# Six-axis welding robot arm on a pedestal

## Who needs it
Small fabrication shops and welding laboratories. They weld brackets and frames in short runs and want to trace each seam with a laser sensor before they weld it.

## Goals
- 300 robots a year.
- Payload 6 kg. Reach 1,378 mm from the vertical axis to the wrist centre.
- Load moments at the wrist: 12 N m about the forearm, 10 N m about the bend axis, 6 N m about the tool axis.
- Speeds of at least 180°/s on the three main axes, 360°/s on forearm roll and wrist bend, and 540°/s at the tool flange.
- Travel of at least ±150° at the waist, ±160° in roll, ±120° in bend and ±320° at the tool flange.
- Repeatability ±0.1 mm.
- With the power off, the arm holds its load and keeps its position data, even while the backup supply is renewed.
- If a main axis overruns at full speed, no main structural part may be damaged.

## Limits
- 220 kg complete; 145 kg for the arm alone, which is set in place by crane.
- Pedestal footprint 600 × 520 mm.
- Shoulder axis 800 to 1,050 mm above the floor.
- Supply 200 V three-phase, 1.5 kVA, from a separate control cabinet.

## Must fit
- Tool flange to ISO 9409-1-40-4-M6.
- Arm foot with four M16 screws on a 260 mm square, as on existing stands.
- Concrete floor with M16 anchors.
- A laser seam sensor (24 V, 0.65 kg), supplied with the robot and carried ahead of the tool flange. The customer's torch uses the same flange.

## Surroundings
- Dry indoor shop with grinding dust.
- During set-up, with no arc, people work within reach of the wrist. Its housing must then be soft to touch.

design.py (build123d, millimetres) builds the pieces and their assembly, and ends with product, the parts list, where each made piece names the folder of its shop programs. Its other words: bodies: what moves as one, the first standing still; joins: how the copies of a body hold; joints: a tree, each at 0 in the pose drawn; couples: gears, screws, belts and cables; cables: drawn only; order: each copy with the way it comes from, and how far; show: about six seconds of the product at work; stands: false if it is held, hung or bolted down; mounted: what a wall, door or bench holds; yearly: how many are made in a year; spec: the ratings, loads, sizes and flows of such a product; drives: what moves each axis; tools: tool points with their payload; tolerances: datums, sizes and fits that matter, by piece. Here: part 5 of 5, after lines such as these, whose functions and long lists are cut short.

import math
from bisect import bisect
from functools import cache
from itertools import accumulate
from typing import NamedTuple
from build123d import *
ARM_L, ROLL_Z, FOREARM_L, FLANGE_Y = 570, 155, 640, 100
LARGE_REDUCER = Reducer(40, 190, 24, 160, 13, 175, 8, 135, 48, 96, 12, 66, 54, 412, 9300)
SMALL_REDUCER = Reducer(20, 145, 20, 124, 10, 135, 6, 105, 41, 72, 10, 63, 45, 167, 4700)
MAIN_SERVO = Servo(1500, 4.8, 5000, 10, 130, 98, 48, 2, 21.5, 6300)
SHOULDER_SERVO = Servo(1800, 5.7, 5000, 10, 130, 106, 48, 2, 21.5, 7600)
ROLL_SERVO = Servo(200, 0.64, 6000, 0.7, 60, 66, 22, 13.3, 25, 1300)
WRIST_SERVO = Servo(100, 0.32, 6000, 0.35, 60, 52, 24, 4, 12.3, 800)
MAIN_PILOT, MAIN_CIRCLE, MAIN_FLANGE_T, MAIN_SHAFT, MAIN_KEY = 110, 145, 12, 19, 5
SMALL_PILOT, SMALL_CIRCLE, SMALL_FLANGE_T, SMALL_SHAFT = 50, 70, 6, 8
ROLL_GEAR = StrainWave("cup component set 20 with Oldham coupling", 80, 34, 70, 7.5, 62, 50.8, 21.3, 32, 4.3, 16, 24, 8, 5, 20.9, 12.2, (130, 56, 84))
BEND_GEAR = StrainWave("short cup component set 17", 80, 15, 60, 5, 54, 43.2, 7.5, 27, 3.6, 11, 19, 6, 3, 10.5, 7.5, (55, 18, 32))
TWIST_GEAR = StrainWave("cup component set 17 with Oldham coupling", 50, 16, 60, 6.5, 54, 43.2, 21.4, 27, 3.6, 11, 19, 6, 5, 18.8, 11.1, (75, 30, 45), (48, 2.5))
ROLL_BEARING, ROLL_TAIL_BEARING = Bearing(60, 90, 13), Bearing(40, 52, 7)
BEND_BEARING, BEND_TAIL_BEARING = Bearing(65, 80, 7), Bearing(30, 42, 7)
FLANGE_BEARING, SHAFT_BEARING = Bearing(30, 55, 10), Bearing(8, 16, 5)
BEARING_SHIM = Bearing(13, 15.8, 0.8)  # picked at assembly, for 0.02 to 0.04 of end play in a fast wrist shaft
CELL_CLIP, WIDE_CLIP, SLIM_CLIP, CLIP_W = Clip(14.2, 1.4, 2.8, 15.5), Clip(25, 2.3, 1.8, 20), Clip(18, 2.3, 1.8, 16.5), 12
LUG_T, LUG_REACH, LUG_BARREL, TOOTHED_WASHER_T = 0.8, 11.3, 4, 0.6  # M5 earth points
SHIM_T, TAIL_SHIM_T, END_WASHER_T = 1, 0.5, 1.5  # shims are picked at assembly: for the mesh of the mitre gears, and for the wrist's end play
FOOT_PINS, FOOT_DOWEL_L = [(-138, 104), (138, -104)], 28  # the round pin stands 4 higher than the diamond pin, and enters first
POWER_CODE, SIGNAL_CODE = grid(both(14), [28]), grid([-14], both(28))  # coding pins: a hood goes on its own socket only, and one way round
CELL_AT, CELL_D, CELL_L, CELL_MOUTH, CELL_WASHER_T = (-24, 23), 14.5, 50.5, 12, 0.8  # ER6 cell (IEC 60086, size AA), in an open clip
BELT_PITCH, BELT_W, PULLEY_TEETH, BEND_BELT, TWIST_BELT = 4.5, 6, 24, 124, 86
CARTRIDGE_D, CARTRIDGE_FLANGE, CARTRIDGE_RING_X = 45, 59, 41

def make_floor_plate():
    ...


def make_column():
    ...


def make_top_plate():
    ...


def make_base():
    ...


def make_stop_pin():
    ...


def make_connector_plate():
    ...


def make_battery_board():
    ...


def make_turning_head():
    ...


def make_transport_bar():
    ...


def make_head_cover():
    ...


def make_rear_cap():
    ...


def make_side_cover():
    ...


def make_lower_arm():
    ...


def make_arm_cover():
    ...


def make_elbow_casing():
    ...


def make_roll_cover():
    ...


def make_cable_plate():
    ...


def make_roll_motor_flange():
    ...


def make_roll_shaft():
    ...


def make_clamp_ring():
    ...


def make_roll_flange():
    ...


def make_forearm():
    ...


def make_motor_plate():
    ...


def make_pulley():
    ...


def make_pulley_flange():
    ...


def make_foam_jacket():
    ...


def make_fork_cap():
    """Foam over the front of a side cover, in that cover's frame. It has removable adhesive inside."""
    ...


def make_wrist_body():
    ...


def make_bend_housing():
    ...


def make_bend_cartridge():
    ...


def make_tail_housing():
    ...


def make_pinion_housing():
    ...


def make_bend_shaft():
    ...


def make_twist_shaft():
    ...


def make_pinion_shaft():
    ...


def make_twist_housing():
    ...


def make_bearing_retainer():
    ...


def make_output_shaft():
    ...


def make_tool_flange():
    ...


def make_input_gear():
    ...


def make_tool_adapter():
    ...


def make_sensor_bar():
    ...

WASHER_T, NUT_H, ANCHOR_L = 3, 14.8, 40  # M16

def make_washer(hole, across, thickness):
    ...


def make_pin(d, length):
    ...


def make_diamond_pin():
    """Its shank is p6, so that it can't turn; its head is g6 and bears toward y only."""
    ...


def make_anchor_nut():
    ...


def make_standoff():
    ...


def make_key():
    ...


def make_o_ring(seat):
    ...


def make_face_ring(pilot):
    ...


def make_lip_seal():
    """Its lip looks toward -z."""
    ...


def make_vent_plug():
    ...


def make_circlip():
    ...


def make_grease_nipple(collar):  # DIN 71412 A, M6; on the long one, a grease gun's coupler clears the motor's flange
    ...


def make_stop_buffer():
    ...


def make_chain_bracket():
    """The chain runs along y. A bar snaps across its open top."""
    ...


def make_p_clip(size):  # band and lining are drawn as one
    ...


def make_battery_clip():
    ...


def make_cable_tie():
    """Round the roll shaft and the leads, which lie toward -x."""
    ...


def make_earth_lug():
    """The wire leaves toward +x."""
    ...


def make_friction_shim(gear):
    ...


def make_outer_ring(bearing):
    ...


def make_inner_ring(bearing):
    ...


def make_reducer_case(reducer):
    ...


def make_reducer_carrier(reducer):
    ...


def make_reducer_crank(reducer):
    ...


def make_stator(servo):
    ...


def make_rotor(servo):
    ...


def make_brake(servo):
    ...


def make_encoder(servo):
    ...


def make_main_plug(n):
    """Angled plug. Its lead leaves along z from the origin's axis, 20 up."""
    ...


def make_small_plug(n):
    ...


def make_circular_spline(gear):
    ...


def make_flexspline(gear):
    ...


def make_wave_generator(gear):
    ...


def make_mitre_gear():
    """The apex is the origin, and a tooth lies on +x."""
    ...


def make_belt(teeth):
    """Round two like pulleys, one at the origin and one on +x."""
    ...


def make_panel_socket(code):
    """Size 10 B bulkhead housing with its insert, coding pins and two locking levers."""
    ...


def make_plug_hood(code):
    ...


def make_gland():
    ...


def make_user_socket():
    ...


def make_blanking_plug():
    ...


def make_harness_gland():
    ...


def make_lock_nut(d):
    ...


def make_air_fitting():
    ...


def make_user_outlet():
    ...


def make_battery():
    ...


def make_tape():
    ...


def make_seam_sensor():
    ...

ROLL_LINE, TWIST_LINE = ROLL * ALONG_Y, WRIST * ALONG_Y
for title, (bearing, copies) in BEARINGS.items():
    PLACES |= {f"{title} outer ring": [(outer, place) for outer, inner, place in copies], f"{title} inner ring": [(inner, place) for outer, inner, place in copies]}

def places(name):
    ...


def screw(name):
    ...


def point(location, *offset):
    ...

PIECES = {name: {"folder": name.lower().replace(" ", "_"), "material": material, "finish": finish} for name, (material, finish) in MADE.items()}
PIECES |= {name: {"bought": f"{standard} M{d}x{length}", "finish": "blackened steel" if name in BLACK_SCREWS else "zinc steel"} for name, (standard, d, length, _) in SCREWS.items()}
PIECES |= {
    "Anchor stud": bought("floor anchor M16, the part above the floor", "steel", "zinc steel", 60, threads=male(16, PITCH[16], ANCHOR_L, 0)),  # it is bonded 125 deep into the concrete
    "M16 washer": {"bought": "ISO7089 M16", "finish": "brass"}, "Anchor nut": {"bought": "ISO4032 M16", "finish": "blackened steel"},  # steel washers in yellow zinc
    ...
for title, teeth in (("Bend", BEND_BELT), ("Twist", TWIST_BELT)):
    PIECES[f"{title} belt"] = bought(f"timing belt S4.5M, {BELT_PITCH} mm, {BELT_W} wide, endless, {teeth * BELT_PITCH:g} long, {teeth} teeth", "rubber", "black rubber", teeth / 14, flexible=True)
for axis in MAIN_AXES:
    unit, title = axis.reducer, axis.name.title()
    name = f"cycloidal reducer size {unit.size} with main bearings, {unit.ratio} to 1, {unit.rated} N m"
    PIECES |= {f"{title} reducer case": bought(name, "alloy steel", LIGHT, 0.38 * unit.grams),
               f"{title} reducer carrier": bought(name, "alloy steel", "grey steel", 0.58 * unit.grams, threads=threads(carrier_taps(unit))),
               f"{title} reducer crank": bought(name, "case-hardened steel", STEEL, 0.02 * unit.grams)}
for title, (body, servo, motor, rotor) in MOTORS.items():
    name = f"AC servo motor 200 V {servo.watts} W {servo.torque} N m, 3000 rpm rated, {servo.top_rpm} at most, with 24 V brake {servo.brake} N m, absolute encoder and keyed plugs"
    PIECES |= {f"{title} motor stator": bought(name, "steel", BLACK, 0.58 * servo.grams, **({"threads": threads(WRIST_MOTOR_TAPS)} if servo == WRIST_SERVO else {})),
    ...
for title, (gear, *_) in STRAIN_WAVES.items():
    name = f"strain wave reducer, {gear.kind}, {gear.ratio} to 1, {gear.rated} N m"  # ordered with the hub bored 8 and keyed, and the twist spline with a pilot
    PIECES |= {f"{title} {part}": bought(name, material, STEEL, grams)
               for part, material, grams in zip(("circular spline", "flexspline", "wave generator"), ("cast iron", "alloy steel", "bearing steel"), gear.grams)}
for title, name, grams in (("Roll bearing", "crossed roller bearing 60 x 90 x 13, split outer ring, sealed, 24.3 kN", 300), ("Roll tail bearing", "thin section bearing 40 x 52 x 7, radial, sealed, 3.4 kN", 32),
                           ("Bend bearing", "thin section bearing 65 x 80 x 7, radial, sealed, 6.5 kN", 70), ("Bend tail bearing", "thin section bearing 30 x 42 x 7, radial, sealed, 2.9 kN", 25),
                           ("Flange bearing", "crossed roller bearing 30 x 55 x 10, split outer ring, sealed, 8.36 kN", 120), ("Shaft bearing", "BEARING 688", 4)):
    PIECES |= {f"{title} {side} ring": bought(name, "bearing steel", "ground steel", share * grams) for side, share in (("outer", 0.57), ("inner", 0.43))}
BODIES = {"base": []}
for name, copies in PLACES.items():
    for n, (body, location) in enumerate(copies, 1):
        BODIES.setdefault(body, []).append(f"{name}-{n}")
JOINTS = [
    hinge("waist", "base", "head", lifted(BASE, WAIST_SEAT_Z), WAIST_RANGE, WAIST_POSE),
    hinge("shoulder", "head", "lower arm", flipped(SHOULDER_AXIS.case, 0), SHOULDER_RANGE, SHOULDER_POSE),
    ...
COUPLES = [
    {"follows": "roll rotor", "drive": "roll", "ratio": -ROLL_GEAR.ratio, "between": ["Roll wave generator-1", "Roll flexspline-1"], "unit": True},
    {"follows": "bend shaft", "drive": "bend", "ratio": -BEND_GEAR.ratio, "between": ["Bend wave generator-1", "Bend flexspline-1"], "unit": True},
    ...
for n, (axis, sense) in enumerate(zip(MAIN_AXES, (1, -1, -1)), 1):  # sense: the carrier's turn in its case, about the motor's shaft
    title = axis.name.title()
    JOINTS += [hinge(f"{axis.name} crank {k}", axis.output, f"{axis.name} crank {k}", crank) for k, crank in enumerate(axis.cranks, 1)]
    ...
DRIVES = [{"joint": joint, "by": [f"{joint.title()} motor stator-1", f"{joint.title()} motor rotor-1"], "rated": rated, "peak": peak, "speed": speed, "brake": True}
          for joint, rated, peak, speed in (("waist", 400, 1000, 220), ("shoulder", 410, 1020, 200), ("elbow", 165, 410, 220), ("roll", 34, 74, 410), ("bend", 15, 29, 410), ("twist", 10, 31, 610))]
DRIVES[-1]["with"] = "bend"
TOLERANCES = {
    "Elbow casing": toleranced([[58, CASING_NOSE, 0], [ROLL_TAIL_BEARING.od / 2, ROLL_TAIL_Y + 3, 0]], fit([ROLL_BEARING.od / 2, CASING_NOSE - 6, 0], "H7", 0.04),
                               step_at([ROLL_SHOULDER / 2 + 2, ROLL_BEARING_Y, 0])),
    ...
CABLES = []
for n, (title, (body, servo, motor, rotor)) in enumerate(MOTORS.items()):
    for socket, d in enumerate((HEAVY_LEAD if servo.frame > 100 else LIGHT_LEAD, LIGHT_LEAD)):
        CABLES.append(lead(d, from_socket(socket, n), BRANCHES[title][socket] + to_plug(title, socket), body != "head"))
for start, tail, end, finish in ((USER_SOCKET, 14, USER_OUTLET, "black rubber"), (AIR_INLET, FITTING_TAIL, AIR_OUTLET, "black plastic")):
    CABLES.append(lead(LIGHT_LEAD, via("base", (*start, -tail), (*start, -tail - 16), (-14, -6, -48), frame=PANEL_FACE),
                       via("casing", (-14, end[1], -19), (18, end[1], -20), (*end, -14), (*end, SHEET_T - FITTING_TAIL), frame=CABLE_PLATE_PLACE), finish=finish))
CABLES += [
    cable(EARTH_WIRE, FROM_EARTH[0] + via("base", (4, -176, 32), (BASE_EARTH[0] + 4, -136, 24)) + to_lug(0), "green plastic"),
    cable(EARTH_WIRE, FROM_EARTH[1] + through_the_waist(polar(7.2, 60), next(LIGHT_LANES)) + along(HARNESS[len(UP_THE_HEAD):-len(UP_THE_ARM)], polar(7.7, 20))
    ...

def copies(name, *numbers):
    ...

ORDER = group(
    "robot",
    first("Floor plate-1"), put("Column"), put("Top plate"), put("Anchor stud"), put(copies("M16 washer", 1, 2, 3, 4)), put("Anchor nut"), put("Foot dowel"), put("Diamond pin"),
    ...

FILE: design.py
if __name__ == "__main__":
    assembly = Compound(children=[
        places("Floor plate")[0] * make_floor_plate(),  # Floor plate-1
        places("Column")[0] * make_column(),  # Column-1
        places("Top plate")[0] * make_top_plate(),  # Top plate-1
        *[place * make_pin(16, ANCHOR_L) for place in places("Anchor stud")],  # Anchor stud
        *[place * make_washer(17, 30, WASHER_T) for place in places("M16 washer")],  # M16 washer
        *[place * make_anchor_nut() for place in places("Anchor nut")],  # Anchor nut
        places("Foot dowel")[0] * make_pin(12, FOOT_DOWEL_L),  # Foot dowel-1
        places("Diamond pin")[0] * make_diamond_pin(),  # Diamond pin-1
        places("Base")[0] * make_base(),  # Base-1
        places("Connector plate")[0] * make_connector_plate(),  # Connector plate-1
        places("Power socket")[0] * make_panel_socket(POWER_CODE),  # Power socket-1
        places("Power hood")[0] * make_plug_hood(POWER_CODE),  # Power hood-1
        places("Panel socket")[0] * make_panel_socket(SIGNAL_CODE),  # Panel socket-1
        places("Plug hood")[0] * make_plug_hood(SIGNAL_CODE),  # Plug hood-1
        places("Power gland")[0] * make_gland(),  # Power gland-1
        places("Signal gland")[0] * make_gland(),  # Signal gland-1
        places("User socket")[0] * make_user_socket(),  # User socket-1
        places("Blanking plug")[0] * make_blanking_plug(),  # Blanking plug-1
        *[place * make_air_fitting() for place in places("Air fitting")],  # Air fitting
        *[place * make_standoff() for place in places("Standoff")],  # Standoff
        places("Battery board")[0] * make_battery_board(),  # Battery board-1
        places("Battery")[0] * make_battery(),  # Battery-1
        places("Battery clip")[0] * make_battery_clip(),  # Battery clip-1
        places("Battery clip washer")[0] * make_washer(4.3, 9, CELL_WASHER_T),  # Battery clip washer-1
        places("Plug nut")[0] * make_lock_nut(20),  # Plug nut-1
        *[place * make_lock_nut(12) for place in places("Fitting nut")],  # Fitting nut
        *[place * make_chain_bracket() for place in places("Chain bracket")],  # Chain bracket
        places("Wide harness clip")[0] * make_p_clip(WIDE_CLIP),  # Wide harness clip-1
        *[place * make_p_clip(SLIM_CLIP) for place in places("Slim harness clip")],  # Slim harness clip
        *[place * make_washer(5.3, 10, TOOTHED_WASHER_T) for place in places("Toothed washer")],  # Toothed washer
        *[place * make_earth_lug() for place in places("Earth lug")],  # Earth lug
        *[place * make_stop_buffer() for place in places("Stop buffer")],  # Stop buffer
        *[place * make_stop_pin() for place in places("Stop pin")],  # Stop pin
        *[place * make_grease_nipple(MAIN_FLANGE_T) for place in places("Grease nipple")],  # Grease nipple
        *[place * make_grease_nipple(3) for place in places("Short grease nipple")],  # Short grease nipple
        *[place * make_vent_plug() for place in places("Vent plug, thread sealant")],  # Vent plug, thread sealant
        places("Turning head")[0] * make_turning_head(),  # Turning head-1
        places("Head cover")[0] * make_head_cover(),  # Head cover-1
        places("Transport bar")[0] * make_transport_bar(),  # Transport bar-1
        *[place * make_input_gear() for place in places("Input gear")],  # Input gear
        *[place * make_o_ring(MAIN_PILOT) for place in places("Motor O-ring")],  # Motor O-ring
        *[place * make_o_ring(LARGE_REDUCER.pilot) for place in places("Large reducer O-ring")],  # Large reducer O-ring
        places("Small reducer O-ring")[0] * make_o_ring(SMALL_REDUCER.pilot),  # Small reducer O-ring-1
        places("Lower arm")[0] * make_lower_arm(),  # Lower arm-1
        places("Arm cover")[0] * make_arm_cover(),  # Arm cover-1
        places("Elbow casing")[0] * make_elbow_casing(),  # Elbow casing-1
        places("Rear cap")[0] * make_rear_cap(),  # Rear cap-1
        places("Roll cover")[0] * make_roll_cover(),  # Roll cover-1
        places("Cable plate")[0] * make_cable_plate(),  # Cable plate-1
        places("Harness gland")[0] * make_harness_gland(),  # Harness gland-1
        places("Gland nut")[0] * make_lock_nut(25),  # Gland nut-1
        places("User outlet")[0] * make_user_outlet(),  # User outlet-1
        places("Roll motor flange")[0] * make_roll_motor_flange(),  # Roll motor flange-1
        places("Roll motor O-ring")[0] * make_face_ring(SMALL_PILOT),  # Roll motor O-ring-1
        places("Roll spline O-ring")[0] * make_face_ring(ROLL_GEAR.od),  # Roll spline O-ring-1
        places("Clamp ring")[0] * make_clamp_ring(),  # Clamp ring-1
        places("Roll shaft")[0] * make_roll_shaft(),  # Roll shaft-1
        places("Roll friction shim")[0] * make_friction_shim(ROLL_GEAR),  # Roll friction shim-1
        places("Cable tie")[0] * make_cable_tie(),  # Cable tie-1
        places("Circlip")[0] * make_circlip(),  # Circlip-1
        places("Roll flange")[0] * make_roll_flange(),  # Roll flange-1
        places("Forearm dowel")[0] * make_pin(5, 10),  # Forearm dowel-1
        places("Forearm")[0] * make_forearm(),  # Forearm-1
        *[place * make_side_cover() for place in places("Side cover")],  # Side cover
        places("Foam jacket")[0] * make_foam_jacket(),  # Foam jacket-1
        *[place * make_fork_cap() for place in places("Fork cap")],  # Fork cap
        places("Tape")[0] * make_tape(),  # Tape-1
        *[place * make_motor_plate() for place in places("Motor plate")],  # Motor plate

        *[place * make_pulley() for place in places("Pulley")],  # Pulley
        *[place * make_pulley_flange() for place in places("Pulley flange")],  # Pulley flange
        places("Bend belt")[0] * make_belt(BEND_BELT),  # Bend belt-1
        places("Twist belt")[0] * make_belt(TWIST_BELT),  # Twist belt-1
        places("Bend housing")[0] * make_bend_housing(),  # Bend housing-1
        places("Bend cartridge")[0] * make_bend_cartridge(),  # Bend cartridge-1
        places("Cartridge O-ring")[0] * make_o_ring(CARTRIDGE_D),  # Cartridge O-ring-1
        *[place * make_lip_seal() for place in places("Lip seal")],  # Lip seal
        *[place * make_washer(*BEARING_SHIM) for place in places("Bearing shim")],  # Bearing shim
        places("Tail housing")[0] * make_tail_housing(),  # Tail housing-1
        places("Tail shim")[0] * make_washer(30.05, 33.5, TAIL_SHIM_T),  # Tail shim-1
        places("Wrist friction shim")[0] * make_friction_shim(BEND_GEAR),  # Wrist friction shim-1
        places("Twist friction shim")[0] * make_friction_shim(TWIST_GEAR),  # Twist friction shim-1
        places("Bend shaft")[0] * make_bend_shaft(),  # Bend shaft-1
        places("Twist shaft")[0] * make_twist_shaft(),  # Twist shaft-1
        places("Pinion shaft")[0] * make_pinion_shaft(),  # Pinion shaft-1
        *[place * make_key() for place in places("Key")],  # Key
        *[place * make_washer(SMALL_SHAFT + 0.05, 10.5, SHIM_T) for place in places("Shim")],  # Shim
        *[place * make_mitre_gear() for place in places("Mitre gear")],  # Mitre gear
        *[place * make_washer(3.2, 10, END_WASHER_T) for place in places("End washer")],  # End washer
        places("Wrist body")[0] * make_wrist_body(),  # Wrist body-1
        places("Pinion housing")[0] * make_pinion_housing(),  # Pinion housing-1
        places("Twist housing")[0] * make_twist_housing(),  # Twist housing-1
        places("Nose O-ring")[0] * make_o_ring(TWIST_GEAR.od),  # Nose O-ring-1
        places("Bearing retainer")[0] * make_bearing_retainer(),  # Bearing retainer-1
        places("Output shaft")[0] * make_output_shaft(),  # Output shaft-1
        places("Tool flange")[0] * make_tool_flange(),  # Tool flange-1
        places("Tool dowel")[0] * make_pin(6, 14),  # Tool dowel-1
        places("Tool adapter")[0] * make_tool_adapter(),  # Tool adapter-1
        places("Sensor bar")[0] * make_sensor_bar(),  # Sensor bar-1
        places("Seam sensor")[0] * make_seam_sensor(),  # Seam sensor-1
        places("Waist reducer case")[0] * make_reducer_case(LARGE_REDUCER),  # Waist reducer case-1
        places("Waist reducer carrier")[0] * make_reducer_carrier(LARGE_REDUCER),  # Waist reducer carrier-1
        *[place * make_reducer_crank(LARGE_REDUCER) for place in places("Waist reducer crank")],  # Waist reducer crank
        places("Shoulder reducer case")[0] * make_reducer_case(LARGE_REDUCER),  # Shoulder reducer case-1
        places("Shoulder reducer carrier")[0] * make_reducer_carrier(LARGE_REDUCER),  # Shoulder reducer carrier-1
        *[place * make_reducer_crank(LARGE_REDUCER) for place in places("Shoulder reducer crank")],  # Shoulder reducer crank
        places("Elbow reducer case")[0] * make_reducer_case(SMALL_REDUCER),  # Elbow reducer case-1
        places("Elbow reducer carrier")[0] * make_reducer_carrier(SMALL_REDUCER),  # Elbow reducer carrier-1
        *[place * make_reducer_crank(SMALL_REDUCER) for place in places("Elbow reducer crank")],  # Elbow reducer crank
        places("Waist motor stator")[0] * make_stator(MAIN_SERVO),  # Waist motor stator-1
        places("Waist motor brake")[0] * make_brake(MAIN_SERVO),  # Waist motor brake-1
        places("Waist motor encoder")[0] * make_encoder(MAIN_SERVO),  # Waist motor encoder-1
        places("Waist motor rotor")[0] * make_rotor(MAIN_SERVO),  # Waist motor rotor-1
        places("Waist motor plug")[0] * make_main_plug(0),  # Waist motor plug-1
        places("Waist encoder plug")[0] * make_main_plug(1),  # Waist encoder plug-1
        places("Shoulder motor stator")[0] * make_stator(SHOULDER_SERVO),  # Shoulder motor stator-1
        places("Shoulder motor brake")[0] * make_brake(SHOULDER_SERVO),  # Shoulder motor brake-1
        places("Shoulder motor encoder")[0] * make_encoder(SHOULDER_SERVO),  # Shoulder motor encoder-1
        places("Shoulder motor rotor")[0] * make_rotor(SHOULDER_SERVO),  # Shoulder motor rotor-1
        places("Shoulder motor plug")[0] * make_main_plug(0),  # Shoulder motor plug-1
        places("Shoulder encoder plug")[0] * make_main_plug(1),  # Shoulder encoder plug-1
        places("Elbow motor stator")[0] * make_stator(MAIN_SERVO),  # Elbow motor stator-1
        places("Elbow motor brake")[0] * make_brake(MAIN_SERVO),  # Elbow motor brake-1
        places("Elbow motor encoder")[0] * make_encoder(MAIN_SERVO),  # Elbow motor encoder-1
        places("Elbow motor rotor")[0] * make_rotor(MAIN_SERVO),  # Elbow motor rotor-1
        places("Elbow motor plug")[0] * make_main_plug(0),  # Elbow motor plug-1
        places("Elbow encoder plug")[0] * make_main_plug(1),  # Elbow encoder plug-1
        places("Roll motor stator")[0] * make_stator(ROLL_SERVO),  # Roll motor stator-1
        places("Roll motor brake")[0] * make_brake(ROLL_SERVO),  # Roll motor brake-1
        places("Roll motor encoder")[0] * make_encoder(ROLL_SERVO),  # Roll motor encoder-1
        places("Roll motor rotor")[0] * make_rotor(ROLL_SERVO),  # Roll motor rotor-1
        places("Roll motor plug")[0] * make_small_plug(0),  # Roll motor plug-1
        places("Roll encoder plug")[0] * make_small_plug(1),  # Roll encoder plug-1
        places("Bend motor stator")[0] * make_stator(WRIST_SERVO),  # Bend motor stator-1
        places("Bend motor brake")[0] * make_brake(WRIST_SERVO),  # Bend motor brake-1
        places("Bend motor encoder")[0] * make_encoder(WRIST_SERVO),  # Bend motor encoder-1
        places("Bend motor rotor")[0] * make_rotor(WRIST_SERVO),  # Bend motor rotor-1
        places("Bend motor plug")[0] * make_small_plug(0),  # Bend motor plug-1
        places("Bend encoder plug")[0] * make_small_plug(1),  # Bend encoder plug-1
        places("Twist motor stator")[0] * make_stator(WRIST_SERVO),  # Twist motor stator-1
        places("Twist motor brake")[0] * make_brake(WRIST_SERVO),  # Twist motor brake-1
        places("Twist motor encoder")[0] * make_encoder(WRIST_SERVO),  # Twist motor encoder-1
        places("Twist motor rotor")[0] * make_rotor(WRIST_SERVO),  # Twist motor rotor-1
        places("Twist motor plug")[0] * make_small_plug(0),  # Twist motor plug-1
        places("Twist encoder plug")[0] * make_small_plug(1),  # Twist encoder plug-1
        places("Roll circular spline")[0] * make_circular_spline(ROLL_GEAR),  # Roll circular spline-1
        places("Roll flexspline")[0] * make_flexspline(ROLL_GEAR),  # Roll flexspline-1
        places("Roll wave generator")[0] * make_wave_generator(ROLL_GEAR),  # Roll wave generator-1
        places("Bend circular spline")[0] * make_circular_spline(BEND_GEAR),  # Bend circular spline-1
        places("Bend flexspline")[0] * make_flexspline(BEND_GEAR),  # Bend flexspline-1
        places("Bend wave generator")[0] * make_wave_generator(BEND_GEAR),  # Bend wave generator-1
        places("Twist circular spline")[0] * make_circular_spline(TWIST_GEAR),  # Twist circular spline-1
        places("Twist flexspline")[0] * make_flexspline(TWIST_GEAR),  # Twist flexspline-1
        places("Twist wave generator")[0] * make_wave_generator(TWIST_GEAR),  # Twist wave generator-1
        places("Roll bearing outer ring")[0] * make_outer_ring(ROLL_BEARING),  # Roll bearing outer ring-1
        places("Roll bearing inner ring")[0] * make_inner_ring(ROLL_BEARING),  # Roll bearing inner ring-1
        places("Roll tail bearing outer ring")[0] * make_outer_ring(ROLL_TAIL_BEARING),  # Roll tail bearing outer ring-1
        places("Roll tail bearing inner ring")[0] * make_inner_ring(ROLL_TAIL_BEARING),  # Roll tail bearing inner ring-1
        places("Bend bearing outer ring")[0] * make_outer_ring(BEND_BEARING),  # Bend bearing outer ring-1
        places("Bend bearing inner ring")[0] * make_inner_ring(BEND_BEARING),  # Bend bearing inner ring-1
        places("Bend tail bearing outer ring")[0] * make_outer_ring(BEND_TAIL_BEARING),  # Bend tail bearing outer ring-1
        places("Bend tail bearing inner ring")[0] * make_inner_ring(BEND_TAIL_BEARING),  # Bend tail bearing inner ring-1
        places("Flange bearing outer ring")[0] * make_outer_ring(FLANGE_BEARING),  # Flange bearing outer ring-1
        places("Flange bearing inner ring")[0] * make_inner_ring(FLANGE_BEARING),  # Flange bearing inner ring-1
        *[place * make_outer_ring(SHAFT_BEARING) for place in places("Shaft bearing outer ring")],  # Shaft bearing outer ring
        *[place * make_inner_ring(SHAFT_BEARING) for place in places("Shaft bearing inner ring")],  # Shaft bearing inner ring
        *[place * screw("Foot screw") for place in places("Foot screw")],  # Foot screw
        *[place * screw("Waist carrier screw") for place in places("Waist carrier screw")],  # Waist carrier screw
        *[place * screw("Waist case screw") for place in places("Waist case screw")],  # Waist case screw
        *[place * screw("Waist motor screw") for place in places("Waist motor screw")],  # Waist motor screw
        *[place * screw("Shoulder carrier screw") for place in places("Shoulder carrier screw")],  # Shoulder carrier screw
        *[place * screw("Shoulder case screw") for place in places("Shoulder case screw")],  # Shoulder case screw
        *[place * screw("Shoulder motor screw") for place in places("Shoulder motor screw")],  # Shoulder motor screw
        *[place * screw("Elbow carrier screw") for place in places("Elbow carrier screw")],  # Elbow carrier screw
        *[place * screw("Elbow case screw") for place in places("Elbow case screw")],  # Elbow case screw
        *[place * screw("Elbow motor screw") for place in places("Elbow motor screw")],  # Elbow motor screw
        *[place * screw("Input gear screw, thread lock") for place in places("Input gear screw, thread lock")],  # Input gear screw, thread lock
        *[place * screw("Grease plug, thread sealant") for place in places("Grease plug, thread sealant")],  # Grease plug, thread sealant
        *[place * screw("Buffer screw") for place in places("Buffer screw")],  # Buffer screw
        *[place * screw("Chain bracket screw, thread lock") for place in places("Chain bracket screw, thread lock")],  # Chain bracket screw, thread lock
        *[place * screw("Connector plate screw") for place in places("Connector plate screw")],  # Connector plate screw
        *[place * screw("Panel socket screw") for place in places("Panel socket screw")],  # Panel socket screw
        *[place * screw("User socket screw") for place in places("User socket screw")],  # User socket screw
        places("Battery clip screw, thread lock")[0] * screw("Battery clip screw, thread lock"),  # Battery clip screw, thread lock-1
        *[place * screw("Board screw") for place in places("Board screw")],  # Board screw
        *[place * screw("Harness clip screw, thread lock") for place in places("Harness clip screw, thread lock")],  # Harness clip screw, thread lock
        *[place * screw("Earth screw") for place in places("Earth screw")],  # Earth screw
        *[place * screw("Head cover screw") for place in places("Head cover screw")],  # Head cover screw
        *[place * screw("Transport bar screw") for place in places("Transport bar screw")],  # Transport bar screw
        *[place * screw("Arm cover screw") for place in places("Arm cover screw")],  # Arm cover screw
        *[place * screw("Rear cap screw") for place in places("Rear cap screw")],  # Rear cap screw
        *[place * screw("Roll cover screw") for place in places("Roll cover screw")],  # Roll cover screw
        *[place * screw("Cable plate screw, thread lock") for place in places("Cable plate screw, thread lock")],  # Cable plate screw, thread lock
        *[place * screw("Motor flange screw") for place in places("Motor flange screw")],  # Motor flange screw
        *[place * screw("Roll motor screw") for place in places("Roll motor screw")],  # Roll motor screw
        *[place * screw("Roll spline screw") for place in places("Roll spline screw")],  # Roll spline screw
        *[place * screw("Roll cup screw, thread lock") for place in places("Roll cup screw, thread lock")],  # Roll cup screw, thread lock
        *[place * screw("Clamp ring screw") for place in places("Clamp ring screw")],  # Clamp ring screw
        *[place * screw("Roll flange screw") for place in places("Roll flange screw")],  # Roll flange screw
        *[place * screw("Forearm screw") for place in places("Forearm screw")],  # Forearm screw
        *[place * screw("Bend housing screw") for place in places("Bend housing screw")],  # Bend housing screw
        *[place * screw("Cartridge screw") for place in places("Cartridge screw")],  # Cartridge screw
        *[place * screw("Tail housing screw") for place in places("Tail housing screw")],  # Tail housing screw
        *[place * screw("Wrist motor screw") for place in places("Wrist motor screw")],  # Wrist motor screw
        *[place * screw("Motor plate screw, thread lock") for place in places("Motor plate screw, thread lock")],  # Motor plate screw, thread lock
        *[place * screw("Side cover screw") for place in places("Side cover screw")],  # Side cover screw
        *[place * screw("Pulley screw, thread lock") for place in places("Pulley screw, thread lock")],  # Pulley screw, thread lock
        *[place * screw("End screw, thread lock") for place in places("End screw, thread lock")],  # End screw, thread lock
        *[place * screw("Bend spline screw") for place in places("Bend spline screw")],  # Bend spline screw
        *[place * screw("Bend cup screw, thread lock") for place in places("Bend cup screw, thread lock")],  # Bend cup screw, thread lock
        *[place * screw("Pinion housing screw") for place in places("Pinion housing screw")],  # Pinion housing screw
        *[place * screw("Twist spline screw") for place in places("Twist spline screw")],  # Twist spline screw
        *[place * screw("Twist cup screw, thread lock") for place in places("Twist cup screw, thread lock")],  # Twist cup screw, thread lock
        *[place * screw("Twist housing screw") for place in places("Twist housing screw")],  # Twist housing screw
        *[place * screw("Tool adapter screw") for place in places("Tool adapter screw")],  # Tool adapter screw
        places("Sensor bar screw, thread lock")[0] * screw("Sensor bar screw, thread lock"),  # Sensor bar screw, thread lock-1
        *[place * screw("Sensor screw, thread lock") for place in places("Sensor screw, thread lock")],  # Sensor screw, thread lock
    ])

product = {
    "name": "Six-axis welding robot, 6 kg, on a pedestal",
    "yearly": 300,
    "pieces": PIECES,
    "bodies": BODIES,
    "joins": [["Column-1", "Floor plate-1", "weld"], ["Top plate-1", "Column-1", "weld"], ["Battery-1", "Battery clip-1", "snap"], ["Circlip-1", "Roll shaft-1", "snap"],
              ["Cable tie-1", "Roll shaft-1", "tie"], ["Tape-1", "Foam jacket-1", "glue"],
              ["Foam jacket-1", "Forearm-1", "clamp"],  # the tape draws it tight round the wrist unit
              ["Fork cap-1", "Side cover-1", "glue"], ["Fork cap-2", "Side cover-2", "glue"],  # removable: the caps come off before an arc is struck
              *[[standoff, "Connector plate-1", "press"] for standoff in copies("Standoff")],  # self-clinching
              ["Diamond pin-1", "Top plate-1", "press"], ["Lip seal-1", "Bend cartridge-1", "press"], ["Lip seal-2", "Tail housing-1", "press"],
              # m6 pins in H7 holes are only a light drive fit; each is shut in by the piece that it locates
              ["Foot dowel-1", "Top plate-1", "press"], ["Forearm dowel-1", "Roll flange-1", "press"], ["Tool dowel-1", "Tool flange-1", "press"]],
    "joints": JOINTS,
    "couples": COUPLES,
    "drives": DRIVES,
    "tools": [{"on": "Tool flange-1", "at": point(TWIST_LINE, 0, 0, FLANGE_Y), "payload_kg": 6}],
    "cables": CABLES,
    "order": ORDER,
    "show": [
        {"move": {"waist": -60, "shoulder": 10, "elbow": 25, "bend": -10}, "seconds": 1.4},
        {"move": {"waist": -20, "shoulder": 28, "elbow": 40, "roll": 25, "twist": 60}, "seconds": 1.4, "steady": True},
        {"move": {"waist": 35, "shoulder": 18, "elbow": 22, "roll": -35, "twist": -90}, "seconds": 1.4, "steady": True},
        {"move": {"waist": 70, "shoulder": -25, "elbow": 45, "roll": 150, "bend": 95, "twist": 180}, "seconds": 1.4},
        {"move": {"waist": 0, "shoulder": 0, "elbow": 0, "roll": 0, "bend": 0, "twist": 0}, "seconds": 1.4},
    ],
    "stands": False,
    "mounted": ["Floor plate-1", *copies("Anchor stud")],
    "tolerances": TOLERANCES,
    "spec": {"grams": 197000,  # the arm's 130 kg, and an estimate of 67 for pedestal and tool
             "volts": 200, "watts": 1500,  # the supply's 1.5 kVA
             "mates": [["Tool flange-1", "PCD 40"], ["Base-1", "holes 260"]]},
}
